We run a chain of hobby and electronics shops, and customers keep asking for a laser engraver that they can build themselves. We want a kit for an open gantry frame that carries a small diode laser over flat work. The laser is sold apart.

1. Volume: 3,000 kits a year.
2. It must engrave a whole A3 sheet (297 x 420 mm), laid either way round. Work up to 50 mm thick must pass under whatever crosses it.
3. Our laser module has a body 33 mm square and 70 mm long, weighs 0.3 kg and takes 12 V, 1 A and a PWM signal. The user sets its lens end by hand anywhere from 80 to 105 mm above the table.
4. Traverse at 83 mm/s, reached within 10 mm. Smallest commanded step 0.02 mm or finer. Lines return to within 0.2 mm.
5. Bench space at most 850 x 750 mm with cables, and 230 mm high without the laser.
6. It goes by parcel: no piece longer than 680 mm, and the kit at most 4.5 kg without laser and adapter.
7. A first-time builder puts it together in a day with hand tools and no soldering. Motors and wearing parts must be standard sizes sold in general trade.
8. Supply: our 12 V, 30 W adapter with a 5.5 x 2.5 mm plug. Control from a computer over USB. One switch must cut motors and laser together.
9. Use: indoors, 10 to 35 °C, with smoke and fine dust, about 300 hours a year.
10. The maker should be a general light-engineering shop with turning, milling, sheet cutting, bending, sawing, routing and printing. It should have outside suppliers for mouldings, castings, extrusions, plating, circuit boards and catalogue parts.

# The design

**What the A3 sheet and the laser ask**

Both axes need 420 mm of travel, since the sheet may lie either way. Reaching 83 mm/s within 10 mm takes 0.083² / 0.02 = 0.34 m/s²; I design for 0.5.

I estimate the X carriage at 0.5 kg and the rest of the gantry at 1.4 kg. With the laser, X moves 0.8 kg and Y 2.2 kg, so acceleration costs only 0.4 N and 1.1 N. Friction and cables will ask more than inertia does. The frame therefore needs straight guidance without play, not strength.

**What moves, and on what**

| Choice | Taken | Alternative | Why it loses |
|---|---|---|---|
| Y motion | Gantry moves over still work | Work moves on a bed | A 420 mm bed with 420 mm of travel sweeps 840 mm, which leaves 10 mm of the bench's longer side for cables |
| Guides | Wheels on the frame's own V-slot rails | Two 8 mm steel rods, 600 long | 4 N on each sags it 0.43 mm. 12 mm rods sag 0.08 mm, but a pair adds 1.1 kg and still needs a frame |
| Drive | Each motor rides along a fixed belt | Fixed motor and circulating belt | Needs a return run and an idler at the far end, to save X 0.22 kg, or 0.11 N |
| Two sides of Y | A motor on each side | One motor and a cross shaft | 15 N would do, but the shaft is over 500 mm long and needs bearings and couplings |

**Five rails of one length**

All rails are 600 mm long. On Y, two 22 mm belt clamps, the wheels' reach to them (2 x 11.8) and the 75 mm wheelbase leave 457 mm. On X, a 68 mm wheelbase and one clamp set 12 mm in leave 452 mm. Rails of 550 mm would leave 407 and 402, and miss A3.

Side rails and beam are 20 x 40 on edge. The four lips of top and bottom alone give 4 x 5.4 x 1.8 x 19.1² ≈ 14,000 mm⁴, so 8 N at mid-span sags the beam by less than 0.04 mm. The two bores in each end take two screws, so the beam cannot turn on its side plates.

The side rails stand on 20 x 20 cross rails, directly above 15 mm feet. The lower Y wheels hang to 12.8 mm above the table; without the feet they would strike it. The beam's centre is 150 mm up, which leaves 85 mm under the X motor.

**Wheels squeezed to the rail**

Each carriage has four 24 mm double-V wheels in rows 60.4 mm apart. The upper axles stand in 5.2 mm holes. The lower ones stand in upright slots, so the builder squeezes the rows by 0.1 mm and tightens the nuts. No eccentrics are needed.

At 0.4 N m an M5 axle clamps with about 400 N. Friction of 0.3 on both faces holds 240 N, against about 30 N of preload and belt pull. The 10 mm washers keep the acrylic beside a slot at about 10 MPa.

The Y wheels overhang their plates. With the gantry's weight added, an axle carries up to 40 N, which at 15.5 mm bends an M5 core to about 100 MPa, against a yield of 640 MPa in class 8.8, the lowest for steel in ISO 4762. The X axles pass through two plates. The motor hangs behind the beam and the laser in front, so they partly balance.

**Belt as a rack**

A 6 mm GT2 belt lies in the rail's slot, passes under one wheel, over a 20-tooth pulley and under the next wheel. It wraps 96° on Y and 106° on X: 5.4 and 5.9 teeth.

One turn is 40 mm. With 200 steps and sixteenth stepping, a step is 0.0125 mm. A 30-tooth pulley would give 0.019 mm and a third less pull.

| Axis | Needed | Motors give, running | Holding |
|---|---|---|---|
| X | 2 N, plus up to 5 N from the coiled cord | about 15 N | 0.27 x 0.7 / 0.00637 = 30 N |
| Y | about 5 N | about 30 N from two | 60 N |

An M3 screw pinches each belt end on the slot's floor. At 0.05 N m it presses with 83 N, and friction of 0.6 on two faces holds 100 N against 45 N. The clamps are also the end stops: the lower Y wheels halt 1.8 mm short of the cross rail.

**Pieces and processes**

| Piece | Count | Material | Process and what it asks |
|---|---|---|---|
| Main rail | 3 | 6063-T6 | Stock profile sawn, bores tapped M5, anodised |
| Cross rail | 2 | 6063-T6 | Stock profile sawn, anodised |
| Corner, side, front and motor plates | 4, 2, 1, 1 | Acrylic, 8 mm | Laser cut: flat, with through holes only; those under 5.7 mm are drilled |
| Belt clamp | 6 | Acrylic, 8 mm | Laser-cut blank; holes and slit routed |
| Laser bracket | 1 | 6063-T6 | Extruded channel sawn, drilled, tapped, anodised |
| Controller base, cover | 1, 1 | Acrylic, 3 and 2 mm | Laser cut |
| Controller board | 1 | FR4, 1.6 mm | Two layers, soldered before packing |
| Button cap | 1 | 6061-T6 | Turned, anodised |

At 3,000 kits, laser cutting needs no tooling. Aluminium plates would be tougher, but need deburring and a finish for stresses that acrylic carries. Acrylic sets its own rules: washers under the axle heads, low torques, and a thread lock made for plastics. An anaerobic one cracks it. Sheet is sorted to 7.7 to 8.3 mm so that no screw bottoms.

**Bought parts**

Three NEMA 17 steppers, belts, pulleys, wheels with shielded 625 bearings, slot nuts, feet, screws, a Nano processor module, two A4988 drivers and the supply lead with its switch are all catalogue items.

**Power and leads**

Motors and drivers take 1.1 A, the laser 1 A and the logic 0.1 A: 2.2 A, or 26 W. The two Y motors share one driver in series, one with a phase reversed. The board's latching switch works a MOSFET that cuts motors and laser together; a second one blocks a reversed plug.

That switch sits at the rear, past the moving beam, so it stays pressed in. The switch for use is in a 1.8 m supply lead between adapter and socket. It bears 5 A and also cuts motors and laser together. The way from the socket round the left side to the front is about 1.4 m, so the switch sits 1.5 m from the plug. A pad of double-sided tape holds it to the bench in front of the frame, outside any hood. With 2 x 0.5 mm² of copper the lead loses 0.3 V.

Four leads are tied to the rear rail, lie in a loop on the table and rise to the right end of the gantry. The left motor's lead crosses in the beam's rear slot under a snap-in cover. The X and laser leads form a coiled cord, 154 mm closed and 600 drawn out, for ends about 125 to 575 mm apart. Cable ties take the pull off the plugs.

**Building and mending it**

1. Fit motors, pulleys and wheels to the side plates, and roll each carriage onto its rail.
2. Thread the belts and slot nuts, and set the clamps down. Pinch one end, pull the other to about 15 N and pinch it.
3. Put corner plates and feet on the cross rails, screw the side rails between them, and make the diagonals equal.
4. Lay the left motor's lead in the beam's rear slot and snap its cover in. Build the X carriage, roll it on the beam, fit its belt and screw the beam between the side plates.
5. Add the controller, plug in and tie the leads. Press in the board's switch, lay the supply lead round the left side and tape its switch down at the front.

A Y belt is changed by taking off its two clamps. For the X belt the beam comes out first, since the Y pulleys leave no room for a key under its clamps' M5 screws. The right X clamp sits 12 mm in, so its tail and pinch screw stay clear of the Y pulley.

**Check against the brief**

1. Volume: met; no piece made for this kit needs a mould, and only the bracket's channel needs an extrusion die.
2. A3: met, 452 x 457 mm of travel. Thickness: the motor clears 85 mm; the cord should hang about 70 mm up, to be tested.
3. Laser: height met. Thumb screws 28 mm apart hold the 70 mm body with its lens end from about 74 to 110 mm up. Its 12 V is still open: at 1 A, about 2.6 m of 0.14 mm² lead and the supply lead lose 0.9 V. The laser lead needs thicker cores, unless the buyer confirms that 11 V is enough.
4. Speed: met by calculation, in 7 mm. Step: met, 0.0125 mm. Return within 0.2 mm: to be tested.
5. Bench: met for the frame, 684 x 632 mm with plugs. With the loose leads, the supply lead and its switch it is about 760 x 690 near mid-travel; to be tested at the ends. Height: met, about 197 mm over the laser lead. With the hood, both are still open.
6. Parcel: length met without the hood, longest rigid piece 600 mm. Mass about 4.1 kg by estimate, with 0.08 kg for the supply lead, before packing: rails 2.02, motors 0.66, acrylic 0.58, the rest about 0.85. That is less than a tenth under 4.5 kg, so a kit must be weighed. With the hood, still open: about 0.4 kg is left for it, and about 1.06 m² of even 0.5 mm aluminium, round frame and leads, would weigh 1.4 kg, so something lighter must be found.
7. Standard parts and no soldering: met. Hand tools: met, with hex keys of 1.5, 2.5 and 4 mm and spanners of 5.5 and 8 mm. Build in a day: to be tested.
8. Supply, USB and switch: met, with 26 of 30 W, a 5.5 x 2.5 mm socket, USB mini-B and the switch in the supply lead.
9. Dust, smoke under the hood, 10 to 35 °C and 300 hours a year: to be tested, as is the acrylic beside warm motors with the hood shut.
10. Maker: met; the shop cuts, saws, drills, routes and turns, and extrusions, anodising, boards and catalogue parts come from outside.

What I can't accept: eye safety is missed. There is no enclosure or interlock, and no emergency stop beyond the switch at the front, though stray laser light can blind. Before release the machine needs a hood that blocks the light, with an interlock on the laser's supply. Still to be worked out are a material that stops this light within the mass left, how the hood packs into the parcel, how smoke and leads get out without letting light through, and where the interlock's switch sits. The model has neither hood nor interlock yet, and doesn't show the supply lead with its switch.

Weak spots still open: nothing senses position or the ends of travel, so lost steps spoil the job, and lost steps on one Y motor skew the gantry. End switches, one on each Y side and one on X, can't save that job, but show both faults before the next. As the Y motors share a driver, skew is then pushed out by hand against the end stops, with the power off. The switches and inputs for them must be added, or the buyer asked to do without. The leads lie loose on the bench and need a guide that keeps them from snagging.

design.py (build123d, millimetres) builds the pieces and their assembly, and ends with product, the parts list, where each made piece names the folder of its shop programs. Its other words: bodies: what moves as one, the first standing still; joins: how the copies of a body hold; joints: a tree, each at 0 in the pose drawn; holds_by: the pair that keeps a setting, or hand, or load; flexible: thin and springy; stops: copies that meet at the end of a range; couples: gears, screws, belts and cables; cables: drawn only; order: each copy with the way it comes from, and how far; show: about six seconds of the product at work; in_place: wound, tied or threaded where it sits; carries: the load of its use; yearly: how many are made in a year; spec: the ratings, loads, sizes and flows of such a product; drives: what moves each axis; tools: tool points with their payload. Part 1 of 2:

FILE: design.py
"""Open-frame two-axis diode laser engraver: V-slot rails, acrylic plates, three steppers on fixed belts."""

import math

from build123d import *


# ---- Rails: V-slot profile, series 20, slot 6
GRID = 20
RAIL_L = 600
RAIL_EDGE_R = 1
SLOT_MOUTH = 9.2
SLOT_THROAT = 6.2
SLOT_LIP = 1.8
SLOT_ROOM = 11
SLOT_DEPTH = 6
SLOT_FLOOR = 6
SLOT_MARK = 0.3  # centre line in the slot's floor
RAIL_BORE = 4.2  # core size of M5
RAIL_THREAD_L = 12

# ---- Fasteners. On acrylic, M5 is tightened to 0.4 N m (400 N, 13 MPa under a bare head) and M3 to 0.1 N m (170 N, 11 MPa).
# Axle nuts, motor, bracket, pinch and set screws take a thread lock made for plastics (Loctite 425), never an anaerobic one, which cracks acrylic.
M3, M5 = 3, 5
PITCH = {M3: 0.5, M5: 0.8}
CLEAR = {M3: 3.4, M5: 5.8}
SCREW_HEAD = {M3: 5.5, M5: 8.5}  # ISO 4762
SCREW_KEY = {M3: 2.5, M5: 4}
NUT_FLATS, NUT_H = 8, 4.7  # ISO 4032, M5
FLANGE_NUT_D, FLANGE_NUT_H = 11.8, 5  # DIN 6923
WASHER_D, LARGE_WASHER_D, WASHER_BORE, WASHER_T = 10, 15, 5.3, 1  # ISO 7089 and 7093, M5, captive on their screws
SLOT_NUT_L, SLOT_NUT_W, SLOT_NUT_T = 10, 9.6, 3.2
SLOT_NUT_RIB_W, SLOT_NUT_RIB_H = 5.8, 1.2  # the rib keys the nut in the slot's throat
PINCH_NUT_L, PINCH_NUT_T = 6, 2.5  # a low slot nut: the belt slides through the 1.7 under it
SLOT_SCREW_L = 12  # four turns in a slot nut: the next length would stand on the slot's floor
END_SCREW_L, SHORT_SCREW_L = 16, 8
MOUNT_SCREW_L, PINCH_SCREW_L = 12, 14
Y_AXLE_L, X_AXLE_L = 40, 50
STACK_SCREW_L, COVER_SCREW_L = 14, 6

# ---- Acrylic plates
PLATE_T = 8  # sheet sorted to 7.7 to 8.3, so that no screw bottoms
PLATE_R = 2
CORNER_W, CORNER_H, CORNER_TOP_W = 50, 70, 25
CORNER_EDGE = 15  # from the upright edge to the row of holes
SIDE_W, SIDE_WAIST_W = 100, 84
SIDE_TOP, SIDE_BOTTOM = 120, -42  # heights on the side plate count from the rail's centre
SIDE_WAIST = (56, 63, 100, 107)  # the edge turns in, runs up, and turns out again
NOTCH_H = 5
SIDE_NOTCH_W = 50
CARRIAGE_W = 82
CARRIAGE_TOP, CARRIAGE_BOTTOM = 37, -64  # heights on the carriage count from the beam's centre
CARRIAGE_NICK, CARRIAGE_NICK_W = -42, 72
CARRIAGE_EAR = -58
CARRIAGE_NOTCH_W = 42
TOOL_HOLE_ROWS = (29, -53)  # spare holes for other tools
# The axle nuts run free, so all their torque clamps. Washers and spacers, 10 across, spread the 400 N over about 40 mm2 beside a slot: 10 MPa.
# Friction of 0.3 on both faces of the plate then holds 240 N, against 30 N of wheel preload and belt pull.
AXLE_HOLE = 5.2  # drilled, for the upper axles
AXLE_SLOT_W, PRELOAD_TRAVEL = 5.7, 2  # the lower axles stand in slots, as narrow as the laser cuts them
WHEEL_PRELOAD = 0.1  # the two rows are squeezed so far against the rail before the nuts are tightened

# ---- Feet
FOOT_D, FOOT_SOLE_D, FOOT_H = 23, 20, 15
FOOT_RECESS_D, FOOT_SEAT = 9.5, 3
FOOT_WASHER_D, FOOT_WASHER_T = 12, 1

# ---- Wheels: the standard double-V wheel of V-slot rails, sold with its two bearings and shim pressed in
WHEEL_D, WHEEL_W = 24, 10.2
WHEEL_TREAD_W = 5.6  # over both crests; the flanks outside them lie at 45 degrees
WHEEL_CREST_W, WHEEL_ROOT_R = 1, 0.5
WHEEL_RIB_D = 10.4  # the rib stops both outer rings, and its bore centres the shim
WHEEL_SEAT_D = 15.92  # press fit for bearing 625
WHEEL_LEAD_IN = 0.3
BEARING_BORE, BEARING_D, BEARING_W = 5, 16, 5  # bearing 625
BEARING_INNER_D, BEARING_SHIELD_D = 8.5, 13
SHIM_D, SHIM_T = 10, 1  # as thick as the rib, so that neither press nor nut loads the balls
SPACER_D, SPACER_BORE = 10, 5.3
Y_SPACER_L, X_SPACER_L = 10, 8
Y_WHEELBASE, X_WHEELBASE = 75, 68

# ---- Motors: NEMA 17
MOTOR_W, MOTOR_L = 42.3, 34
MOTOR_FRONT_L, MOTOR_REAR_L = 8, 9
MOTOR_CAP_CORNER, MOTOR_STACK_CORNER = 3.5, 6
MOTOR_HOLES, MOTOR_THREAD_L = 31, 4.5
MOTOR_BOSS_D, MOTOR_BOSS_H, MOTOR_BOSS_HOLE = 22, 2, 23
MOTOR_FACE_RING_D = 32
MOTOR_ROTOR_D = 22
MOTOR_BOLT_HEAD_D, MOTOR_BOLT_SINK = 5.4, 2.5
SHAFT_D, SHAFT_L, SHAFT_FLAT, SHAFT_FLAT_L = 5, 24, 0.5, 15
MOTOR_OFFSET = 44  # from the centre of the rail that the motor drives along
MOTOR_TORQUE = 0.27  # N m, holding, at 1 A in both phases
DRIVER_AMPS = 0.7  # r.m.s. a phase, set by the trimmers: motors and laser then stay within the 2.5 A supply
PH_W, PH_T, PH_L, PH_DEPTH = 14, 5, 6, 4.5  # motor socket, JST PH, 6 ways
PH_Z = 4.5 - MOTOR_L

# ---- Belt drive: GT2, 6 wide
BELT_PITCH, BELT_W = 2, 6
BELT_BACK, BELT_LAND, BELT_TOOTH_H = 0.38, 0.25, 0.7  # back and land count from the cords
BELT_TOOTH = ((0.6, 0), (0.45, 0.45), (0.2, BELT_TOOTH_H))  # half a tooth: along the belt, below the land
BELT_BEND_R = 3.5
BELT_LIFT_OFF = 0.02  # where the loop leaves the run
# A pinch screw is run down to 0.05 N m, one turn past touching. Its 83 N go into the rail's lips through its slot nut, and none into the acrylic.
# With friction of 0.6 on the slot's floor and in the tip's dent it holds 100 N, against 15 N of tension and 30 N from the motor.
BELT_SQUEEZE = 0.5
Y_TAIL, X_TAIL, X_FIXED_TAIL = 17, 20, 10  # the cut ends stand this far off the rail; the X belt is fixed on the left, and pulled taut on the right
X_CLAMP_SET_IN = 12  # on the right: tail and pinch screw stand clear of the Y pulley and rail, open to fingers and a straight key from below
PULLEY_TEETH, PULLEY_TIP_D = 20, 12.22
PULLEY_GROOVE_H, PULLEY_GROOVE_W = 0.75, 1.3
PULLEY_D, PULLEY_HUB_L, PULLEY_FLANGE_T, PULLEY_FACE_W = 16, 7, 1, 7
SET_SCREW_L = 5
CLAMP_L, CLAMP_W = 22, 20
CLAMP_SCREW_AT, CLAMP_SLIT_AT, CLAMP_PINCH_AT = 5, 11.5, 17  # from the rail's end
CLAMP_SLIT_W, CLAMP_SLIT_L = 2.5, 8.5

# ---- Laser bracket, for a module 33 square
BRACKET_W, BRACKET_H, BRACKET_DEPTH, BRACKET_FLANGE_T = 40, 66, 13, 3
BRACKET_BACK_T = 4.5  # 1.5 diameters of M3
BRACKET_EDGE_R = 0.5
BRACKET_Y = -18  # its middle, on the carriage
BRACKET_HOLES_W, BRACKET_HOLE_ROWS = 18, (17, -22)
THUMB_ROWS, THUMB_Z = (9, -19), 9  # the lower heads pass over the axles' heads
THUMB_L, THUMB_COLLAR_D, THUMB_COLLAR_H, THUMB_HEAD_D, THUMB_HEAD_H = 8, 5, 2.5, 9, 3
THUMB_KNURLS = 24
LASER_W = 33

# ---- Controller; places count from the middle of the board
CONTROLLER_X = 14
BOARD_L, BOARD_W, BOARD_T, BOARD_R = 102, 47, 1.6, 3
BOARD_HOLES_L, BOARD_HOLES_W, BOARD_HOLE_D = 95, 40, 3.2
BASE_L, BASE_W, BASE_T = 106, 51, 3
BASE_SCREWS_L, BASE_EAR_W = 120, 16  # large washers bridge the rail's slot; at 0.2 N m the ears bend with about 5 MPa
COVER_L, COVER_W, COVER_T = 104, 49, 2
COVER_NOTCH_L, COVER_NOTCH_W = 12, 11  # over the USB socket
COVER_WINDOW_L, COVER_WINDOW_W = 44, 19  # over the drivers
BOARD_SPACER_D, BOARD_SPACER_L = 6, 5
STANDOFF_FLATS, STANDOFF_L = 5.5, 15
PIN_PITCH, PIN_W, PIN_HOLE, PIN_TAIL = 2.54, 0.6, 1, 3
STRIP_W, STRIP_H, STRIP_DEPTH = 2.5, 8.5, 6.5
MODULE_Y, MODULE_BAR_H, MODULE_T = 4.5, 2.5, 1.6
NANO_X, NANO_PINS, NANO_ROWS, NANO_L, NANO_W = 28, 15, 15.24, 43.2, 17.8
ICSP_X = -19  # the programming header's six holes stay empty
USB_L, USB_W, USB_H, USB_OUT = 9, 7.7, 4, 1.5  # USB mini-B
DRIVER_XS, DRIVER_PINS, DRIVER_ROWS, DRIVER_L, DRIVER_W = (-28, -6), 8, 12.7, 20.3, 15.2
XH_PITCH, XH_Y = 2.5, 17  # board sockets, JST XH, side entry
XH_RIM, XH_H, XH_FRONT, XH_DEPTH = 4.9, 6.1, 9.2, 5.5
MOTOR_PORT_XS = (-35, -21, -7)  # left Y, right Y, X
LASER_PORT_X, PWM_PORT_X = 5, 16
SERVO_AT = (-40, -10)  # header for a pen lift
JACK_AT = (38, -11.7)  # barrel socket 5.5 x 2.5: its rear pin
JACK_FRONT, JACK_L, JACK_W, JACK_H, JACK_AXIS = 13.7, 14.5, 9, 11, 6.5
JACK_MOUTH_D, JACK_DEPTH, JACK_PIN_D = 6.4, 9.5, 2.45
JACK_TABS = ((0, 0, 90), (6, 0, 90), (3, 4.7, 0))  # x, y, turn
JACK_SLOT_L = 3
SWITCH_AT = (31, -11.5)
SWITCH_W, SWITCH_H, SWITCH_TRAVEL, SWITCH_LATCHED = 8.5, 8.2, 2.5, 1.5
SWITCH_PIN_PITCH, SWITCH_PIN_ROWS = 2.5, 5
STEM_W, STEM_TOP = 3.3, 12.5
CAP_D, CAP_H, CAP_EDGE = 8, 10, 0.5
CAP_FLANGE_D, CAP_FLANGE_T = 10, 3.3  # keeps the cap under the cover
CAP_BORE_D, CAP_BORE_L = 5, 1.5  # lies over the stem
CAP_PLAY, CAP_LEAD_IN = 0.8, 0.3
CAN_XS, CAN_D, CAN_H, CAN_BASE = (9, 20), 8, 10, 8.3  # bulk capacitors, in line with the switch
PLUG_OUT, PLUG_GRIP = 3, 0.04

# ---- Leads: left Y motor, right Y motor, X motor, laser
LEADS, LEAD_D, LEAD_PITCH, LEAD_BEND_R = 4, 3, 3.2, 13
LEAD_WAY = ((330, 340, 1, 0), (400, 270, 0, -1), (400, 0, 0, -1), (375, -25, -1, 0), (350, 0, 0, 1), (350, 50, 0, 1))  # on the table: x, y, heading
LEAD_FOLD = (353, 130, 60)  # x, behind the beam, height
# From the right side plate to the carriage, the X and laser leads are one coiled twin cord, 154 long when closed and 600 drawn out. Its ends are 123 to 575 apart:
# at the most it pulls with under 5 N, and at the least it hangs about 70, its underside 70 above the table.
COIL_R, COIL_TURNS, COIL_SAG = 9, 24, 27
COIL_START, COIL_END = (300, 53, -3), (-44, 36, 6)  # its axis, from the middle of the beam and from that of the carriage
TIE_W, TIE_T, TIE_HEAD = 2.5, 1, (3.6, 5, 4.7)  # cable ties take the leads' pull off the plugs
RAIL_TIE_X, MOTOR_TIE_Z = 180, -22
SIDE_TIE_Y, CARRIAGE_TIE_Y = 78, 13  # holes for ties, by the side plate's rear edge and the motor plate's left edge
SLOT_COVER = ((4.2, 0.4), (3.1, 1.5), (3.1, 1.8), (3.45, 1.8), (3.45, 2), (2.9, 2.8), (2.4, 2.8), (2.4, 1.2))  # half the slot cover: across, depth
SLOT_COVER_L = 520  # shuts the left motor's lead in the beam's rear slot

# ---- The pose
GANTRY_Y, CARRIAGE_X = -20, -33
BEAM_RISE = 95  # beam centre above side rail centre

# ---- Worked out
WHEEL_STACK = 2 * BEARING_W + SHIM_T
WHEEL_GROOVE_H = WHEEL_TREAD_W / 2 - WHEEL_CREST_W
WHEEL_SIDE_D = WHEEL_D - (WHEEL_W - WHEEL_TREAD_W)
WHEEL_LIFT = (WHEEL_D + WHEEL_TREAD_W - SLOT_MOUTH) / 2  # axle off the rail's face, with both flanks on the lips
WHEEL_CREST = WHEEL_LIFT - WHEEL_D / 2  # below the rail's face; the belt's back runs there
AXLE_ROW = GRID + WHEEL_LIFT
Y_TRACK = PLATE_T + Y_SPACER_L + WHEEL_STACK / 2  # from a motor's flange to the middle of wheels and belt
X_TRACK = PLATE_T + X_SPACER_L + WHEEL_STACK / 2
RAIL_X = RAIL_L / 2 + PLATE_T - Y_TRACK
CROSS_Y = (RAIL_L - GRID) / 2
CROSS_Z = FOOT_H + GRID / 2
RAIL_Z = FOOT_H + 2 * GRID
BEAM_Z = RAIL_Z + BEAM_RISE
PULLEY_R = PULLEY_TEETH * BELT_PITCH / (2 * math.pi)
PULLEY_MID = PULLEY_HUB_L + PULLEY_FLANGE_T + PULLEY_FACE_W / 2
BELT_T = BELT_BACK + BELT_LAND + BELT_TOOTH_H
BOARD_Z = BASE_T + BOARD_SPACER_L
COVER_Z = BOARD_Z + BOARD_T + STANDOFF_L
WHEEL_TO_CLAMP = math.sqrt((WHEEL_D / 2) ** 2 - (WHEEL_LIFT - PLATE_T) ** 2)
Y_END = RAIL_L / 2 - CLAMP_L - WHEEL_TO_CLAMP - Y_WHEELBASE / 2  # a wheel meets a belt clamp
X_END = RAIL_L / 2 - CLAMP_L - WHEEL_TO_CLAMP - X_WHEELBASE / 2
TIE_HOLE_AT = CARRIAGE_TOP - TOOL_HOLE_ROWS[0]  # from the plate's edge

UP = (Align.CENTER, Align.CENTER, Align.MIN)
DOWN = (Align.CENTER, Align.CENTER, Align.MAX)
SIDES = (-1, 1)


# ================================================================ outlines and hole patterns


def square(width, height, y=0):
    return [(sx * width / 2, y + sy * height / 2) for sy in (1, -1) for sx in SIDES]


def both_sides(half):
    """The right half of an outline, from the bottom up, and its mirror image."""
    return [*half, *[(-x, y) for x, y in reversed(half)]]


def pin_row(count, pitch, x=0, y=0):
    return [(x + (k - (count - 1) / 2) * pitch, y) for k in range(count)]


CORNER_HOLES = [(0, 0), (GRID, 0), (0, GRID), (0, 2 * GRID)]
BEAM_HOLES = [(0, BEAM_RISE + s * GRID / 2) for s in SIDES]
BRACKET_SCREWS = [*[(s * BRACKET_HOLES_W / 2, BRACKET_HOLE_ROWS[0]) for s in SIDES], (0, BRACKET_HOLE_ROWS[1])]
BRACKET_HOLES = [*BRACKET_SCREWS, *[(s * BRACKET_HOLES_W / 2, BRACKET_HOLE_ROWS[1]) for s in SIDES]]
BOARD_HOLES = square(BOARD_HOLES_L, BOARD_HOLES_W)
NANO_STRIPS = [(NANO_X, MODULE_Y + s * NANO_ROWS / 2) for s in SIDES]
DRIVER_STRIPS = [(x, MODULE_Y + s * DRIVER_ROWS / 2) for x in DRIVER_XS for s in SIDES]
PORTS = [*[(x, 4) for x in MOTOR_PORT_XS], (LASER_PORT_X, 2), (PWM_PORT_X, 3)]  # x, ways
SWITCH_PINS = [p for s in SIDES for p in pin_row(3, SWITCH_PIN_PITCH, y=s * SWITCH_PIN_ROWS / 2)]


def rail_section(cells):
    """V-slot profile of one or two cells, the long side upright."""
    face = GRID / 2
    slot = both_sides([
        (SLOT_MARK, face - SLOT_DEPTH),
        (SLOT_FLOOR / 2, face - SLOT_DEPTH),
        (SLOT_ROOM / 2, face - SLOT_DEPTH + (SLOT_ROOM - SLOT_FLOOR) / 2),
        (SLOT_ROOM / 2, face - SLOT_LIP),
        (SLOT_THROAT / 2, face - SLOT_LIP),
        (SLOT_THROAT / 2, face - (SLOT_MOUTH - SLOT_THROAT) / 2),
        (SLOT_MOUTH / 2, face),
    ]) + [(0, face - SLOT_DEPTH - SLOT_MARK)]
    neck = face - SLOT_ROOM / 2 - SLOT_LIP
    shoulder = (SLOT_FLOOR / 2 + SLOT_DEPTH - neck, neck)
    quarter = [(face - SLOT_LIP, neck), shoulder, (SLOT_FLOOR / 2, SLOT_DEPTH)]
    with BuildSketch() as section:
        RectangleRounded(GRID, cells * GRID, RAIL_EDGE_R)
        for y, turns in ([(0, (0, 90, 180, 270))] if cells == 1 else [(face, (0, 90, 270)), (-face, (90, 180, 270))]):
            with Locations((0, y)):
                Circle(RAIL_BORE / 2, mode=Mode.SUBTRACT)
                for turn in turns:
                    Polygon(*slot, rotation=turn, align=None, mode=Mode.SUBTRACT)
        if cells == 2:
            Polygon(*both_sides([*[(x, -y) for x, y in reversed(quarter)], *quarter]), align=None, mode=Mode.SUBTRACT)
    return section.sketch


def plate_outline(points):
    with BuildSketch() as outline:
        Polygon(*points, align=None)
        fillet(outline.vertices(), PLATE_R)
    return outline.sketch


def axle_holes(wheelbase):
    """Round holes for the upper axles, upright slots for the lower."""
    with BuildSketch() as holes:
        with Locations(*[(s * wheelbase / 2, AXLE_ROW) for s in SIDES]):
            Circle(AXLE_HOLE / 2)
        with Locations(*[(s * wheelbase / 2, -AXLE_ROW) for s in SIDES]):
            SlotCenterToCenter(PRELOAD_TRAVEL, AXLE_SLOT_W, rotation=90)
    return holes.sketch


def motor_holes(y):
    """The face for a NEMA 17 flange."""
    with BuildSketch() as holes:
        with Locations((0, y)):
            Circle(MOTOR_BOSS_HOLE / 2)
            with GridLocations(MOTOR_HOLES, MOTOR_HOLES, 2, 2):
                Circle(CLEAR[M3] / 2)
    return holes.sketch


CARRIAGE_EDGE = [
    (CARRIAGE_W / 2, CARRIAGE_BOTTOM),
    (CARRIAGE_W / 2, CARRIAGE_EAR),
    (CARRIAGE_NICK_W / 2, CARRIAGE_NICK),
    (CARRIAGE_W / 2, CARRIAGE_NICK + (CARRIAGE_W - CARRIAGE_NICK_W) / 2),
    (CARRIAGE_W / 2, CARRIAGE_TOP),
]


# ================================================================ made pieces


def make_main_rail():
    with BuildPart() as rail:
        extrude(rail_section(2), amount=RAIL_L / 2, both=True)
        for end in SIDES:
            with Locations(Plane((0, 0, end * RAIL_L / 2), z_dir=(0, 0, end), x_dir=(1, 0, 0))), GridLocations(0, GRID, 1, 2):
                Hole(M5 / 2, RAIL_THREAD_L)
    return rail.part


def make_cross_rail():
    with BuildPart() as rail:
        extrude(rail_section(1), amount=RAIL_L / 2, both=True)
    return rail.part


def make_corner_plate():
    left, bottom = -CORNER_EDGE, -GRID / 2
    with BuildPart() as plate:
        with BuildSketch():
            add(plate_outline([(left, bottom), (left + CORNER_W, bottom), (left + CORNER_W, bottom + GRID),
                               (left + CORNER_TOP_W, bottom + CORNER_H), (left, bottom + CORNER_H)]))
            with Locations(*CORNER_HOLES):
                Circle(CLEAR[M5] / 2, mode=Mode.SUBTRACT)
        extrude(amount=PLATE_T / 2, both=True)
    return plate.part


def make_side_plate():
    widths = (SIDE_W, SIDE_WAIST_W, SIDE_WAIST_W, SIDE_W)
    edge = [(SIDE_NOTCH_W / 2 - NOTCH_H, SIDE_BOTTOM + NOTCH_H), (SIDE_NOTCH_W / 2, SIDE_BOTTOM), (SIDE_W / 2, SIDE_BOTTOM),
            *[(w / 2, y) for w, y in zip(widths, SIDE_WAIST)], (SIDE_W / 2, SIDE_TOP)]
    with BuildPart() as plate:
        with BuildSketch():
            add(plate_outline(both_sides(edge)))
            add(axle_holes(Y_WHEELBASE), mode=Mode.SUBTRACT)
            add(motor_holes(MOTOR_OFFSET), mode=Mode.SUBTRACT)
            with Locations(*BEAM_HOLES):
                Circle(CLEAR[M5] / 2, mode=Mode.SUBTRACT)
            with Locations((TIE_HOLE_AT - SIDE_WAIST_W / 2, SIDE_TIE_Y)):
                Circle(CLEAR[M3] / 2, mode=Mode.SUBTRACT)
        extrude(amount=PLATE_T)
    return plate.part


def make_front_plate():
    notch = [(CARRIAGE_NOTCH_W / 2 - NOTCH_H, CARRIAGE_BOTTOM + NOTCH_H), (CARRIAGE_NOTCH_W / 2, CARRIAGE_BOTTOM)]
    with BuildPart() as plate:
        with BuildSketch():
            add(plate_outline(both_sides(notch + CARRIAGE_EDGE)))
            add(axle_holes(X_WHEELBASE), mode=Mode.SUBTRACT)
            with Locations(*[(x, BRACKET_Y + y) for x, y in BRACKET_HOLES], *[(s * BRACKET_HOLES_W / 2, y) for y in TOOL_HOLE_ROWS for s in SIDES]):
                Circle(CLEAR[M3] / 2, mode=Mode.SUBTRACT)
        extrude(amount=PLATE_T)
    return plate.part


def make_motor_plate():
    with BuildPart() as plate:
        with BuildSketch():
            add(plate_outline(both_sides(CARRIAGE_EDGE)))
            add(axle_holes(X_WHEELBASE), mode=Mode.SUBTRACT)
            add(motor_holes(-MOTOR_OFFSET), mode=Mode.SUBTRACT)
            with Locations((TIE_HOLE_AT - CARRIAGE_W / 2, CARRIAGE_TIE_Y)):
                Circle(CLEAR[M3] / 2, mode=Mode.SUBTRACT)
        extrude(amount=PLATE_T)
    return plate.part


def make_belt_clamp():
    with BuildPart() as clamp:
        with BuildSketch():
            with Locations((CLAMP_L / 2, 0)):
                RectangleRounded(CLAMP_L, CLAMP_W, PLATE_R)
            with Locations((CLAMP_SCREW_AT, 0)):
                Circle(CLEAR[M5] / 2, mode=Mode.SUBTRACT)
            with Locations((CLAMP_SLIT_AT, 0)):
                SlotOverall(CLAMP_SLIT_L, CLAMP_SLIT_W, rotation=90, mode=Mode.SUBTRACT)
            with Locations((CLAMP_PINCH_AT, 0)):
                Circle(CLEAR[M3] / 2, mode=Mode.SUBTRACT)
        extrude(amount=PLATE_T)
    return clamp.part


def bracket_section():
    """The channel, with its back on x = 0."""
    with BuildSketch() as section:
        Rectangle(BRACKET_DEPTH, BRACKET_W, align=(Align.MIN, Align.CENTER))
        with Locations((BRACKET_BACK_T, 0)):
            Rectangle(BRACKET_DEPTH, BRACKET_W - 2 * BRACKET_FLANGE_T, align=(Align.MIN, Align.CENTER), mode=Mode.SUBTRACT)
        fillet(section.vertices(), BRACKET_EDGE_R)
    return section.sketch


def make_laser_bracket():
    with BuildPart() as bracket:
        with BuildSketch(Plane.ZX):
            add(bracket_section())
        extrude(amount=BRACKET_H / 2, both=True)
        with Locations(*[(x, y, BRACKET_BACK_T) for x, y in BRACKET_HOLES]):
            Hole(M3 / 2)
        with Locations(*[Location((0, y, THUMB_Z), (0, 90, 0)) for y in THUMB_ROWS]):
            Cylinder(M3 / 2, BRACKET_W, mode=Mode.SUBTRACT)
    return bracket.part


def make_controller_base():
    with BuildPart() as base:
        with BuildSketch():
            RectangleRounded(BASE_L, BASE_W, BOARD_R)
            SlotCenterToCenter(BASE_SCREWS_L, BASE_EAR_W)
            with GridLocations(BASE_SCREWS_L, 0, 2, 1):
                Circle(CLEAR[M5] / 2, mode=Mode.SUBTRACT)
            with Locations(*BOARD_HOLES):
                Circle(CLEAR[M3] / 2, mode=Mode.SUBTRACT)
        extrude(amount=BASE_T)
    return base.part


def make_controller_cover():
    with BuildPart() as cover:
        with BuildSketch():
            RectangleRounded(COVER_L, COVER_W, BOARD_R)
            with Locations((COVER_L / 2, MODULE_Y)):
                RectangleRounded(2 * COVER_NOTCH_L, COVER_NOTCH_W, COVER_T / 2, mode=Mode.SUBTRACT)
            with Locations((sum(DRIVER_XS) / 2, MODULE_Y)):
                RectangleRounded(COVER_WINDOW_L, COVER_WINDOW_W, COVER_T / 2, mode=Mode.SUBTRACT)
            with Locations(SWITCH_AT):
                Circle((CAP_D + CAP_PLAY) / 2, mode=Mode.SUBTRACT)
            with Locations(*BOARD_HOLES):
                Circle(CLEAR[M3] / 2, mode=Mode.SUBTRACT)
        extrude(amount=COVER_T)
    return cover.part


def make_controller_board():
    pins = [p for x, y in NANO_STRIPS for p in pin_row(NANO_PINS, PIN_PITCH, x, y)]
    pins += [p for x, y in DRIVER_STRIPS for p in pin_row(DRIVER_PINS, PIN_PITCH, x, y)]
    pins += [p for x, ways in PORTS for p in pin_row(ways, XH_PITCH, x, XH_Y)]
    pins += [(SWITCH_AT[0] + x, SWITCH_AT[1] + y) for x, y in SWITCH_PINS]
    pins += [(SERVO_AT[0], y) for y, _ in pin_row(3, PIN_PITCH, SERVO_AT[1])]
    with BuildPart() as board:
        with BuildSketch():
            RectangleRounded(BOARD_L, BOARD_W, BOARD_R)
            with Locations(*BOARD_HOLES):
                Circle(BOARD_HOLE_D / 2, mode=Mode.SUBTRACT)
            with Locations(*pins):
                Circle(PIN_HOLE / 2, mode=Mode.SUBTRACT)
            with Locations(*[Location((JACK_AT[0] + x, JACK_AT[1] + y), turn) for x, y, turn in JACK_TABS]):
                SlotOverall(JACK_SLOT_L, PIN_HOLE, mode=Mode.SUBTRACT)
        extrude(amount=BOARD_T)
    return board.part


def make_button_cap():
    with BuildPart() as cap:
        Cylinder(CAP_FLANGE_D / 2, CAP_FLANGE_T, align=UP)
        Cylinder(CAP_D / 2, CAP_H, align=UP)
        for end in (0, -1):
            chamfer(cap.edges().group_by(Axis.Z)[end], CAP_EDGE)
        Cylinder(CAP_BORE_D / 2, CAP_BORE_L, align=UP, mode=Mode.SUBTRACT)
        chamfer(cap.edges().group_by(Axis.Z)[0].sort_by(SortBy.RADIUS)[0], CAP_LEAD_IN)
    return cap.part


# ================================================================ bought pieces


def make_socket_screw(d, length):
    with BuildPart() as screw:
        Cylinder(SCREW_HEAD[d] / 2, d, align=UP)
        chamfer(screw.edges().group_by(Axis.Z)[-1], 0.08 * d)
        Cylinder(d / 2, length, align=DOWN)
        chamfer(screw.edges().group_by(Axis.Z)[0], 0.12 * d)
        with BuildSketch(Plane.XY.offset(d)):
            RegularPolygon(SCREW_KEY[d] / 2, 6, major_radius=False)
        extrude(amount=-0.55 * d, mode=Mode.SUBTRACT)
    return screw.part


def hexagon_bar(flats, length):
    """Hexagon with turned corners at both ends."""
    with BuildPart() as bar:
        Cylinder(0.58 * flats, length, align=UP)
        chamfer(bar.edges().filter_by(GeomType.CIRCLE), 0.07 * flats)
        with BuildSketch():
            RegularPolygon(flats / 2, 6, major_radius=False)
        extrude(amount=length, mode=Mode.INTERSECT)
    return bar.part


def make_nut():
    with BuildPart() as nut:
        add(hexagon_bar(NUT_FLATS, NUT_H))
        Hole(M5 / 2)
    return nut.part


def make_flange_nut():
    with BuildPart() as nut:
        add(hexagon_bar(NUT_FLATS, FLANGE_NUT_H))
        Cylinder(FLANGE_NUT_D / 2, 1, align=UP)
        with Locations((0, 0, 1)):
            Cone(FLANGE_NUT_D / 2, NUT_FLATS / 2 - 0.2, 0.9, align=UP)
        Hole(M5 / 2)
    return nut.part


def make_slot_nut(d, length, thickness):
    """Its shoulders lie on z = 0, under the lips; the slot runs along x."""
    bevel = thickness / 2
    half = [(SLOT_NUT_W / 2 - bevel, -thickness), (SLOT_NUT_W / 2, -bevel), (SLOT_NUT_W / 2, 0), (SLOT_NUT_RIB_W / 2, 0), (SLOT_NUT_RIB_W / 2, SLOT_NUT_RIB_H)]
    with BuildPart() as nut:
        with BuildSketch(Plane.YZ):
            Polygon(*both_sides(half), align=None)
        extrude(amount=length / 2, both=True)
        Hole(d / 2)
    return nut.part


def make_slot_cover():
    """The rail's face is z = 0; the slot runs along x."""
    with BuildPart() as cover:
        with BuildSketch(Plane.YZ):
            Polygon(*both_sides([(across, -depth) for across, depth in reversed(SLOT_COVER)]), align=None)
        extrude(amount=SLOT_COVER_L / 2, both=True)
    return cover.part


def make_washer(outside):
    with BuildPart() as washer:
        Cylinder(outside / 2, WASHER_T, align=UP)
        Hole(WASHER_BORE / 2)
    return washer.part


def make_sleeve(outside, bore, length):
    with BuildPart() as sleeve:
        Cylinder(outside / 2, length, align=UP)
        Hole(bore / 2)
        chamfer(sleeve.edges().filter_by(GeomType.CIRCLE), 0.1)
    return sleeve.part


def make_standoff():
    with BuildPart() as standoff:
        add(hexagon_bar(STANDOFF_FLATS, STANDOFF_L))
        Hole(M3 / 2)
    return standoff.part


def make_thumb_screw():
    with BuildPart() as screw:
        with Locations((0, 0, THUMB_COLLAR_H)):
            Cylinder(THUMB_HEAD_D / 2, THUMB_HEAD_H, align=UP)
        chamfer(screw.edges().filter_by(GeomType.CIRCLE), 0.4)
        with BuildSketch(Plane.XY.offset(THUMB_COLLAR_H)):
            with PolarLocations(THUMB_HEAD_D / 2, THUMB_KNURLS):
                Rectangle(0.4, 0.4, rotation=45)
        extrude(amount=THUMB_HEAD_H, mode=Mode.SUBTRACT)
        Cylinder(THUMB_COLLAR_D / 2, THUMB_COLLAR_H, align=UP)
        Cylinder(M3 / 2, THUMB_L, align=DOWN)
        chamfer(screw.edges().group_by(Axis.Z)[0], 0.3)
    return screw.part


def make_foot_washer():
    with BuildPart() as washer:
        with Locations((0, 0, FOOT_H - FOOT_SEAT)):
            Cylinder(FOOT_WASHER_D / 2, FOOT_WASHER_T, align=UP)
        Hole(CLEAR[M5] / 2)
    return washer.part


def make_foot():
    with BuildPart() as foot:
        Cone(FOOT_SOLE_D / 2, FOOT_D / 2, FOOT_H, align=UP)
        fillet(foot.edges().group_by(Axis.Z)[0], 2)
        Hole(CLEAR[M5] / 2)
        Cylinder(FOOT_RECESS_D / 2, FOOT_H - FOOT_SEAT, align=UP, mode=Mode.SUBTRACT)
        add(make_foot_washer(), mode=Mode.SUBTRACT)
    return foot.part


def make_v_wheel():
    half = [(WHEEL_D / 2, WHEEL_GROOVE_H), (WHEEL_D / 2, WHEEL_TREAD_W / 2), (WHEEL_SIDE_D / 2, WHEEL_W / 2),
            (WHEEL_SEAT_D / 2 + WHEEL_LEAD_IN, WHEEL_W / 2), (WHEEL_SEAT_D / 2, WHEEL_W / 2 - WHEEL_LEAD_IN),
            (WHEEL_SEAT_D / 2, SHIM_T / 2), (WHEEL_RIB_D / 2, SHIM_T / 2)]
    with BuildPart() as wheel:
        with BuildSketch(Plane.XZ) as section:
            Polygon((WHEEL_D / 2 - WHEEL_GROOVE_H, 0), *half, *[(r, -z) for r, z in reversed(half)], align=None)
            fillet(section.vertices().filter_by(lambda v: abs(v.Y) < 0.01), WHEEL_ROOT_R)
        revolve(axis=Axis.Z)
    return wheel.part


def make_bearing_inner_ring():
    with BuildPart() as ring:
        Cylinder(BEARING_INNER_D / 2, BEARING_W, align=UP)
        Hole(BEARING_BORE / 2)
    return ring.part


def make_bearing_outer_ring():
    with BuildPart() as ring:
        Cylinder(BEARING_D / 2, BEARING_W, align=UP)
        Hole(BEARING_INNER_D / 2 + 0.01)
        with Locations((0, 0, 0), (0, 0, BEARING_W)):
            Cylinder(BEARING_SHIELD_D / 2, 0.6, mode=Mode.SUBTRACT)  # the shields lie below the faces
    return ring.part


def make_motor_case():
    """The flange lies on z = 0, the socket looks toward -y."""
    stack_l = MOTOR_L - MOTOR_FRONT_L - MOTOR_REAR_L
    with BuildPart() as case:
        for top, length, corner in ((0, MOTOR_FRONT_L, MOTOR_CAP_CORNER), (-MOTOR_FRONT_L, stack_l, MOTOR_STACK_CORNER), (MOTOR_REAR_L - MOTOR_L, MOTOR_REAR_L, MOTOR_CAP_CORNER)):
            with BuildSketch(Plane.XY.offset(top)) as outline:
                Rectangle(MOTOR_W, MOTOR_W)
                chamfer(outline.vertices(), corner)
            extrude(amount=-length)
        Cylinder(MOTOR_FACE_RING_D / 2, 1, align=DOWN, mode=Mode.SUBTRACT)
        with Locations((0, 0, MOTOR_BOSS_H)):
            Cylinder(MOTOR_BOSS_D / 2, MOTOR_BOSS_H + 1, align=DOWN)
            CounterBoreHole(SHAFT_D / 2 + 0.05, 4.5, 1)
        with Locations((0, 0, -MOTOR_FRONT_L)):
            Cylinder(MOTOR_ROTOR_D / 2 + 0.2, stack_l, align=DOWN, mode=Mode.SUBTRACT)
        with Locations((0, 0, -MOTOR_L)):
            Cylinder(4.5, 2, align=UP, mode=Mode.SUBTRACT)
            with GridLocations(MOTOR_HOLES, MOTOR_HOLES, 2, 2):
                Cylinder(MOTOR_BOLT_HEAD_D / 2 + 0.3, MOTOR_BOLT_SINK, align=UP, mode=Mode.SUBTRACT)
        with GridLocations(MOTOR_HOLES, MOTOR_HOLES, 2, 2):
            Hole(M3 / 2, MOTOR_THREAD_L)
        with Locations((0, -MOTOR_W / 2, -MOTOR_L)):  # shelf under the socket
            Box(PH_W + 2, PH_L - 1, MOTOR_L + PH_Z - PH_T / 2, align=(Align.CENTER, Align.MAX, Align.MIN))
    return case.part


def make_motor_rotor():
    with BuildPart() as rotor:
        with Locations((0, 0, SHAFT_L)):
            Cylinder(SHAFT_D / 2, SHAFT_L + MOTOR_L - 1.5, align=DOWN)
        chamfer(rotor.edges().filter_by(GeomType.CIRCLE), 0.3)
        with Locations((0, 0, -MOTOR_FRONT_L - 0.1)):
            Cylinder(MOTOR_ROTOR_D / 2, MOTOR_L - MOTOR_FRONT_L - MOTOR_REAR_L - 0.2, align=DOWN)
        with Locations((0, SHAFT_D / 2 - SHAFT_FLAT, SHAFT_L)):
            Box(SHAFT_D, SHAFT_D, SHAFT_FLAT_L, align=(Align.CENTER, Align.MIN, Align.MAX), mode=Mode.SUBTRACT)
    return rotor.part


def make_motor_bolts():
    with BuildPart() as heads:
        with Locations((0, 0, MOTOR_BOLT_SINK - MOTOR_L)), GridLocations(MOTOR_HOLES, MOTOR_HOLES, 2, 2):
            Cylinder(MOTOR_BOLT_HEAD_D / 2, 2, align=DOWN)
        fillet(heads.edges().group_by(Axis.Z)[0], 1)
        with BuildSketch(Plane.XY.offset(MOTOR_BOLT_SINK - MOTOR_L - 2)):
            with GridLocations(MOTOR_HOLES, MOTOR_HOLES, 2, 2):
                Rectangle(3, 0.7)
                Rectangle(0.7, 3)
        extrude(amount=1.2, mode=Mode.SUBTRACT)
    return heads.part


def plug_section(width, height):
    """A plug's nose across its way in, with the two ribs that key it."""
    with BuildSketch() as section:
        Rectangle(width - 1.6, height - 1.6)
        with Locations((0, height / 2 - 0.6)), GridLocations(width / 2, 0, 2, 1):
            Rectangle(1, 1.2)
    return section.sketch


def make_motor_socket():
    """Its mouth lies on z = 0."""
    with BuildPart() as socket:
        Box(PH_W, PH_T, PH_L, align=DOWN)
        extrude(plug_section(PH_W, PH_T), amount=-PH_DEPTH, mode=Mode.SUBTRACT)
    return socket.part


def make_plug(width, height, depth):
    """Its shoulder lies on z = 0, the lead leaves toward +z."""
    with BuildPart() as plug:
        extrude(plug_section(width + PLUG_GRIP, height), amount=-depth)
        chamfer(plug.edges().group_by(Axis.Z)[0], 0.3)
        Box(width, height - 1, PLUG_OUT, align=UP)
    return plug.part


def make_pulley():
    """The hub's end lies on z = 0."""
    with BuildSketch() as groove:
        Polygon((0.3, PULLEY_GROOVE_W / 2), (-PULLEY_GROOVE_H, 0.56), (-PULLEY_GROOVE_H, -0.56), (0.3, -PULLEY_GROOVE_W / 2), align=None)
        fillet(groove.vertices().sort_by(Axis.X)[:2], 0.5)
    with BuildPart() as pulley:
        Cylinder(PULLEY_D / 2, PULLEY_HUB_L + PULLEY_FLANGE_T, align=UP)
        with Locations((0, 0, PULLEY_MID + PULLEY_FACE_W / 2)):
            Cylinder(PULLEY_D / 2, PULLEY_FLANGE_T, align=UP)
        chamfer(pulley.edges().filter_by(GeomType.CIRCLE), 0.3)
        with BuildSketch(Plane.XY.offset(PULLEY_MID)):
            Circle(PULLEY_TIP_D / 2)
            with PolarLocations(PULLEY_TIP_D / 2, PULLEY_TEETH):
                add(groove.sketch, mode=Mode.SUBTRACT)
        extrude(amount=PULLEY_FACE_W / 2, both=True)
        Hole(SHAFT_D / 2)
        for way in ((1, 0, 0), (0, 1, 0)):
            with Locations(Plane((0, 0, PULLEY_HUB_L / 2), z_dir=way)):
                Cylinder(M3 / 2, PULLEY_D, align=UP, mode=Mode.SUBTRACT)
    return pulley.part


def make_set_screw():
    with BuildPart() as screw:
        Cylinder(M3 / 2, SET_SCREW_L, align=DOWN)
        chamfer(screw.edges().group_by(Axis.Z)[0], 0.36)
        with BuildSketch():
            RegularPolygon(0.75, 6, major_radius=False)
        extrude(amount=-2, mode=Mode.SUBTRACT)
    return screw.part


def belt_path(bends):
    """The cords' line round a row of circles (x, y, r), as (length, start, heading, r) for each straight (r = 0) and arc; r < 0 turns right."""
    straights = []
    for (x0, y0, r0), (x1, y1, r1) in zip(bends, bends[1:]):
        far = math.hypot(x1 - x0, y1 - y0)
        heading = math.atan2(y1 - y0, x1 - x0) - math.asin((r1 - r0) / far)
        straights.append((math.sqrt(far ** 2 - (r1 - r0) ** 2), (x0 + r0 * math.sin(heading), y0 - r0 * math.cos(heading)), heading, 0))
    path = straights[:1]
    for (x, y, r), before, after in zip(bends[1:], straights, straights[1:]):
        path += [(r * (after[2] - before[2]), (x + r * math.sin(before[2]), y - r * math.cos(before[2])), before[2], r), after]
    return path


def belt_point(path, s, off):
    """The point s along the cords and off them toward the belt's back."""
    for length, (x, y), heading, r in path:
        if s <= length + 1e-9:
            break
        s -= length
    if r:
        x, y, heading = x - r * math.sin(heading) + r * math.sin(heading + s / r), y + r * math.cos(heading) - r * math.cos(heading + s / r), heading + s / r
    else:
        x, y = x + s * math.cos(heading), y + s * math.sin(heading)
    return x - off * math.sin(heading), y + off * math.cos(heading)


def belt_face(bends):
    """Side view of a belt round these circles, with a tooth at the middle of its length."""
    path = belt_path(bends)
    starts = [sum(leg[0] for leg in path[:k]) for k in range(len(path) + 1)]
    count = int((starts[-1] / 2 - 1) / BELT_PITCH)
    places = [starts[-1] / 2 + k * BELT_PITCH for k in range(-count, count + 1)]
    flanks = [*[(-u, h) for u, h in BELT_TOOTH], *reversed(BELT_TOOTH)]
    teeth = [belt_point(path, s + u, -BELT_LAND - h) for s in places for u, h in flanks]
    back = [[belt_point(path, s + share * leg[0], BELT_BACK) for share in (0, 0.5, 1)] for s, leg in zip(starts, path)]
    toothed_side = [back[0][0], belt_point(path, 0, -BELT_LAND), *teeth, belt_point(path, starts[-1], -BELT_LAND), back[-1][-1]]
    smooth_side = [Edge.make_three_point_arc(*points) if leg[3] else Edge.make_line(points[0], points[2]) for points, leg in zip(back, path)]
    return Pos(0, 0, -BELT_W / 2) * Face(Wire([*Wire.make_polygon(toothed_side, close=False).edges(), *smooth_side]))


# For both, the rail runs along x with its face on y = 0.


def belt_end(end, tail):
    """Off the wheels' crests, down under the pinch screw, and up the slit of the clamp whose outer edge lies at end."""
    rise = end - CLAMP_SLIT_AT - (BELT_T / 2 - BELT_BACK)
    floor = BELT_T - BELT_BACK - SLOT_DEPTH
    return [(end - CLAMP_L - WHEEL_TO_CLAMP, WHEEL_CREST - BELT_BACK - BELT_BEND_R, -BELT_BEND_R), (end - CLAMP_PINCH_AT - M3 / 2, floor + BELT_BEND_R, BELT_BEND_R),
            (rise - BELT_BEND_R, floor + BELT_BEND_R, BELT_BEND_R), (rise, tail, 0)]


def make_belt_run(left_tail, right_tail, right_set_in=0):
    left, right = belt_end(RAIL_L / 2, left_tail), belt_end(RAIL_L / 2 - right_set_in, right_tail)
    with BuildPart() as belt:
        extrude(belt_face([*[(-x, y, r) for x, y, r in reversed(left)], *right]), amount=BELT_W, dir=(0, 0, 1), clean=False)
    return belt.part


def make_belt_loop(wheelbase):
    """What the wheels lift above the run's back."""
    end = [(wheelbase / 2, WHEEL_LIFT, WHEEL_D / 2 + BELT_BACK), (wheelbase / 2 + BELT_PITCH, WHEEL_CREST - BELT_BACK, 0)]
    bends = [*[(-x, y, r) for x, y, r in reversed(end)], (0, MOTOR_OFFSET - GRID, -PULLEY_R), *end]
    with BuildPart() as belt:
        extrude(belt_face(bends), amount=BELT_W, dir=(0, 0, 1), clean=False)
        split(bisect_by=Plane.XZ.offset(-WHEEL_CREST - BELT_LIFT_OFF), keep=Keep.BOTTOM)
    return belt.part


def make_socket_strip(pins):
    """Female header; the board's top is z = 0."""
    with BuildPart() as strip:
        Box(pins * PIN_PITCH, STRIP_W, STRIP_H, align=UP)
        with Locations(*pin_row(pins, PIN_PITCH)):
            Box(PIN_W, PIN_W / 2, PIN_TAIL, align=DOWN)
            with Locations((0, 0, STRIP_H)):
                Box(PIN_W, PIN_W, STRIP_DEPTH, align=DOWN, mode=Mode.SUBTRACT)
    return strip.part


def plug_in_module(length, width, pins, rows, chips):
    """A small board on two pin bars, which rest on z = 0; chips are (x, y, length, width, height, turn)."""
    with BuildPart() as module:
        with Locations((0, 0, MODULE_BAR_H)):
            Box(length, width, MODULE_T, align=UP)
        with GridLocations(0, rows, 1, 2):
            Box(pins * PIN_PITCH, STRIP_W, MODULE_BAR_H, align=UP)
        with GridLocations(PIN_PITCH, rows, pins, 2):
            Box(PIN_W + PLUG_GRIP, PIN_W + PLUG_GRIP, STRIP_DEPTH - 0.5, align=DOWN)
            with Locations((0, 0, MODULE_BAR_H + MODULE_T)):
                Cone(0.85, 0.3, 1, align=UP)
        for x, y, long, wide, high, turn in chips:
            with Locations(Location((x, y, MODULE_BAR_H + MODULE_T), (0, 0, turn))):
                Box(long, wide, high, align=UP)
    return module.part


def make_processor_module():
    with BuildPart() as module:
        add(plug_in_module(NANO_L, NANO_W, NANO_PINS, NANO_ROWS, [(-6, 0, 7, 7, 1.2, 45), (6.5, 0, 10, 4, 1.5, 0), (-14, 0, 3.5, 6, 2, 0), (1, 4, 3.2, 1.5, 1, 0)]))
        with Locations((ICSP_X, 0, MODULE_BAR_H + MODULE_T)), GridLocations(PIN_PITCH, PIN_PITCH, 2, 3):
            Hole(PIN_HOLE / 2)
    return module.part


def make_usb_socket():
    with BuildPart() as socket:
        with Locations((NANO_L / 2 + USB_OUT, 0, MODULE_BAR_H + MODULE_T + USB_H / 2)):
            Box(USB_L, USB_W, USB_H, align=(Align.MAX, Align.CENTER, Align.CENTER))
            Box(USB_L - 3, USB_W - 0.8, USB_H - 0.8, align=(Align.MAX, Align.CENTER, Align.CENTER), mode=Mode.SUBTRACT)
    return socket.part


def make_driver_module():
    return plug_in_module(DRIVER_L, DRIVER_W, DRIVER_PINS, DRIVER_ROWS, [(-1, 0, 5, 5, 1, 0), (7, -1.5, 3, 3.5, 1.5, 0), (-7.5, 2, 1.6, 3.2, 1.3, 0), (-7.5, -2, 1.6, 3.2, 1.3, 0), (2, 3.8, 3.2, 1.6, 0.6, 0)])


def port_w(ways):
    return (ways - 1) * XH_PITCH + XH_RIM


PORT_MOUTH = Plane((0, XH_FRONT, XH_H / 2), x_dir=(-1, 0, 0), z_dir=(0, 1, 0))


def make_port(ways):
    """Its pins stand on y = 0, its mouth looks toward +y."""
    with BuildPart() as port:
        with BuildSketch(PORT_MOUTH):
            Rectangle(port_w(ways), XH_H)
        extrude(amount=-XH_FRONT - 1)
        with BuildSketch(PORT_MOUTH):
            add(plug_section(port_w(ways), XH_H))
        extrude(amount=-XH_DEPTH, mode=Mode.SUBTRACT)
        with Locations(*pin_row(ways, XH_PITCH)):
            Box(PIN_W, PIN_W, PIN_TAIL, align=DOWN)
    return port.part


def make_power_socket():
    """The plug comes in from +x."""
    mouth = Plane((JACK_FRONT, 0, JACK_AXIS), x_dir=(0, 1, 0), z_dir=(1, 0, 0))
    with BuildPart() as socket:
        with BuildSketch(mouth):
            Circle(JACK_W / 2 - 0.4)
            Rectangle(JACK_W, JACK_AXIS, align=(Align.CENTER, Align.MAX))
        extrude(amount=-JACK_L)
        with Locations((JACK_FRONT, 0, 0)):
            Box(3.5, JACK_W, JACK_H, align=(Align.MAX, Align.CENTER, Align.MIN))
        with BuildSketch(mouth):
            Circle(JACK_MOUTH_D / 2)
        extrude(amount=-JACK_DEPTH, mode=Mode.SUBTRACT)
        with BuildSketch(mouth.offset(-1)):
            Circle(JACK_PIN_D / 2)
        extrude(amount=-JACK_DEPTH)
        with Locations(*[Location((x, y, 1), (0, 0, turn)) for x, y, turn in JACK_TABS]):
            Box(JACK_SLOT_L - 0.6, 0.5, PIN_TAIL + 1, align=DOWN)
    return socket.part


def make_bulk_capacitor():
    with BuildPart() as can:
        Cylinder(CAN_D / 2, CAN_H, align=UP)
        fillet(can.edges().group_by(Axis.Z)[-1], 0.5)
        with BuildSketch() as base:
            Rectangle(CAN_BASE, CAN_BASE)
            chamfer(base.vertices().group_by(Axis.Y)[0], 1.5)
        extrude(amount=1.5)
    return can.part


def make_switch_body():
    with BuildPart() as body:
        Box(SWITCH_W, SWITCH_W, SWITCH_H, align=UP)
        chamfer(body.edges().group_by(Axis.Z)[-1], 0.3)
        with Locations((0, 0, SWITCH_H)):
            Box(STEM_W + 0.1, STEM_W + 0.1, 1, align=DOWN, mode=Mode.SUBTRACT)
        with Locations((0, 0, SWITCH_H - 1)):
            Box(STEM_W + 1.1, STEM_W + 1.1, SWITCH_TRAVEL + 2, align=DOWN, mode=Mode.SUBTRACT)
        with Locations(*SWITCH_PINS):
            Box(PIN_W, PIN_W / 2, PIN_TAIL, align=DOWN)
    return body.part


def make_switch_stem():
    with BuildPart() as stem:
        with Locations((0, 0, SWITCH_H - 1)):
            Box(STEM_W + 1, STEM_W + 1, 2, align=DOWN)
            Box(STEM_W, STEM_W, STEM_TOP - SWITCH_H + 1, align=UP)
        chamfer(stem.edges().group_by(Axis.Z)[-1], 0.3)
    return stem.part


def tie_round(half, leads):
    """A cable tie drawn tight round a body, given as the right half of its outline, and round the leads side by side on its +y face."""
    with BuildSketch() as bundle:
        Polygon(*both_sides([*half, ((leads - 1) * LEAD_PITCH / 2 + 1, half[-1][1] + LEAD_D)]), align=None)
    with BuildPart() as tie:
        with BuildSketch():
            add(bundle.sketch)
            offset(amount=TIE_T)
            add(bundle.sketch, mode=Mode.SUBTRACT)
        extrude(amount=TIE_W / 2, both=True)
        with Locations((-max(x for x, _ in half), (half[0][1] + half[-1][1]) / 2, 0)):
            Box(*TIE_HEAD, align=(Align.MAX, Align.CENTER, Align.CENTER))
    return tie.part


def make_cable_tie(width, corner, leads):
    """Round a square body."""
    edge, cut = width / 2, width / 2 - corner
    return tie_round([(cut, -edge), (edge, -cut), (edge, cut), (cut, edge)], leads)

def make_plate_tie():
    """Through a hole in a plate and round its edge, which lies on y = 0."""
    in_hole = math.sqrt(CLEAR[M3] ** 2 - TIE_W ** 2) / 2 - TIE_HOLE_AT
    return tie_round([(PLATE_T / 2, in_hole), (PLATE_T / 2, 0)], 2)


# ================================================================ places


def frame(origin, z_dir, x_dir):
    return Plane(origin, x_dir=x_dir, z_dir=z_dir).location


FLIP = Rot(180, 0, 0)
CORNERS = [(sx, sy) for sy in SIDES for sx in SIDES]  # front left, front right, rear left, rear right

# Each of these lies on a rail's face, with z out of it and x along the slot.
CORNER_SEATS = [frame((sx * (RAIL_X - u), sy * RAIL_L / 2, CROSS_Z), (0, sy, 0), (1, 0, 0)) for sx, sy in CORNERS for u, _ in CORNER_HOLES[:2]]
FOOT_SEATS = [frame((sx * RAIL_X, sy * CROSS_Y, FOOT_H), (0, 0, -1), (1, 0, 0)) for sx, sy in CORNERS]
CLAMP_SEATS = [*[frame((sx * RAIL_X, sy * RAIL_L / 2, RAIL_Z + GRID), (0, 0, 1), (0, -sy, 0)) for sx in SIDES for sy in SIDES],
               *[frame((sx * (RAIL_L / 2 - set_in), GANTRY_Y, BEAM_Z - GRID), (0, 0, -1), (-sx, 0, 0)) for sx, set_in in zip(SIDES, (0, X_CLAMP_SET_IN))]]
CONTROLLER = Pos(CONTROLLER_X, CROSS_Y, FOOT_H + GRID)
BASE_SEATS = [CONTROLLER * Pos(s * BASE_SCREWS_L / 2, 0) for s in SIDES]
CLAMP_SCREW_SEATS = [seat * Pos(CLAMP_SCREW_AT, 0) for seat in CLAMP_SEATS]
BOARD_TOP = CONTROLLER * Pos(0, 0, BOARD_Z + BOARD_T)

# A carriage's frame lies on its motor's side, level with the rail's centre: z along the axles, y up.
Y_CARRIAGES = [frame((s * (RAIL_X + Y_TRACK), GANTRY_Y, RAIL_Z), (-s, 0, 0), (0, -s, 0)) for s in SIDES]
X_CARRIAGE = frame((CARRIAGE_X, GANTRY_Y + X_TRACK, BEAM_Z), (0, -1, 0), (1, 0, 0))
Y_AXLES = [c * Pos(x, y) for c in Y_CARRIAGES for x, y in square(Y_WHEELBASE, 2 * AXLE_ROW - WHEEL_PRELOAD)]
X_AXLES = [X_CARRIAGE * Pos(x, y) for x, y in square(X_WHEELBASE, 2 * AXLE_ROW - WHEEL_PRELOAD)]
WHEELS = [*[a * Pos(0, 0, Y_TRACK) for a in Y_AXLES], *[a * Pos(0, 0, X_TRACK) for a in X_AXLES]]
BEARINGS = [w * Pos(0, 0, z) for w in WHEELS for z in (-WHEEL_STACK / 2, SHIM_T / 2)]
SHAFTS = [*[c * Pos(0, MOTOR_OFFSET) for c in Y_CARRIAGES], X_CARRIAGE * Pos(0, -MOTOR_OFFSET)]
MOTORS = [shaft * Rot(0, 0, turn) for shaft, turn in zip(SHAFTS, (90, -90, 180))]
PULLEYS = [shaft * Pos(0, 0, track - PULLEY_MID) for shaft, track in zip(SHAFTS, (Y_TRACK, Y_TRACK, X_TRACK))]
SET_SCREWS = [p * frame(Vector(way) * (tip + SET_SCREW_L) + (0, 0, PULLEY_HUB_L / 2), way, (0, 0, 1))
              for p in PULLEYS for way, tip in (((0, 1, 0), SHAFT_D / 2 - SHAFT_FLAT), ((1, 0, 0), SHAFT_D / 2))]
MOTOR_MOUTHS = [m * frame((0, -MOTOR_W / 2 - PH_L, PH_Z), (0, -1, 0), (1, 0, 0)) for m in MOTORS]
PORT_MOUTHS = [BOARD_TOP * Pos(x, XH_Y) * PORT_MOUTH.location for x in MOTOR_PORT_XS]
LASER_MOUTH = BOARD_TOP * Pos(PWM_PORT_X, XH_Y) * PORT_MOUTH.location
BEAM_SLOT = frame((0, GANTRY_Y + GRID / 2, BEAM_Z - GRID / 2), (0, 1, 0), (1, 0, 0))
RAIL_TIE = frame((RAIL_TIE_X, CROSS_Y, CROSS_Z), (-1, 0, 0), (0, 0, 1))
MOTOR_TIE = SHAFTS[1] * Pos(0, 0, MOTOR_TIE_Z)
FRONT_PLATE_TOP = X_CARRIAGE * Pos(0, CARRIAGE_TOP, 2 * X_TRACK - PLATE_T / 2)
PLATE_TIES = [  # left and right side plate, motor plate, front plate
    *[c * frame((-s * SIDE_WAIST_W / 2, SIDE_TIE_Y, PLATE_T / 2), (0, -s, 0), (0, 0, 1)) for s, c in zip(SIDES, Y_CARRIAGES)],
    X_CARRIAGE * frame((-CARRIAGE_W / 2, CARRIAGE_TIE_Y, PLATE_T / 2), (0, -1, 0), (0, 0, 1)),
    FRONT_PLATE_TOP * frame((-BRACKET_HOLES_W / 2, 0, 0), (1, 0, 0), (0, 0, -1))]
LASER_PLUG = FRONT_PLATE_TOP * frame((CARRIAGE_W / 2 - XH_DEPTH - PLATE_R, (XH_H - 1) / 2, 0), (-1, 0, 0), (0, 0, 1))
BRACKET = X_CARRIAGE * Pos(0, BRACKET_Y, 2 * X_TRACK)
THUMB_SEATS = ((-1, BRACKET_W / 2), (1, BRACKET_W / 2 - BRACKET_FLANGE_T + THUMB_L))  # the left pair is run in, the right pair backed out
PINCH_Z = PINCH_SCREW_L - SLOT_DEPTH + BELT_T - BELT_SQUEEZE


if __name__ == "__main__":
    main_rail, cross_rail, corner_plate, side_plate = make_main_rail(), make_cross_rail(), make_corner_plate(), make_side_plate()
    clamp, wheel, foot, foot_washer = make_belt_clamp(), make_v_wheel(), make_foot(), make_foot_washer()
    slot_screw, end_screw, short_screw, y_axle, x_axle = [make_socket_screw(M5, n) for n in (SLOT_SCREW_L, END_SCREW_L, SHORT_SCREW_L, Y_AXLE_L, X_AXLE_L)]
    mount_screw, pinch_screw, stack_screw, cover_screw = [make_socket_screw(M3, n) for n in (MOUNT_SCREW_L, PINCH_SCREW_L, STACK_SCREW_L, COVER_SCREW_L)]
    slot_nut, pinch_nut = make_slot_nut(M5, SLOT_NUT_L, SLOT_NUT_T), make_slot_nut(M3, PINCH_NUT_L, PINCH_NUT_T)
    axle_nut, flange_nut, axle_washer, ear_washer = make_nut(), make_flange_nut(), make_washer(WASHER_D), make_washer(LARGE_WASHER_D)
    inner_ring, outer_ring, shim = make_bearing_inner_ring(), make_bearing_outer_ring(), make_sleeve(SHIM_D, M5 + 0.1, SHIM_T)
    y_spacer, x_spacer = make_sleeve(SPACER_D, SPACER_BORE, Y_SPACER_L), make_sleeve(SPACER_D, SPACER_BORE, X_SPACER_L)
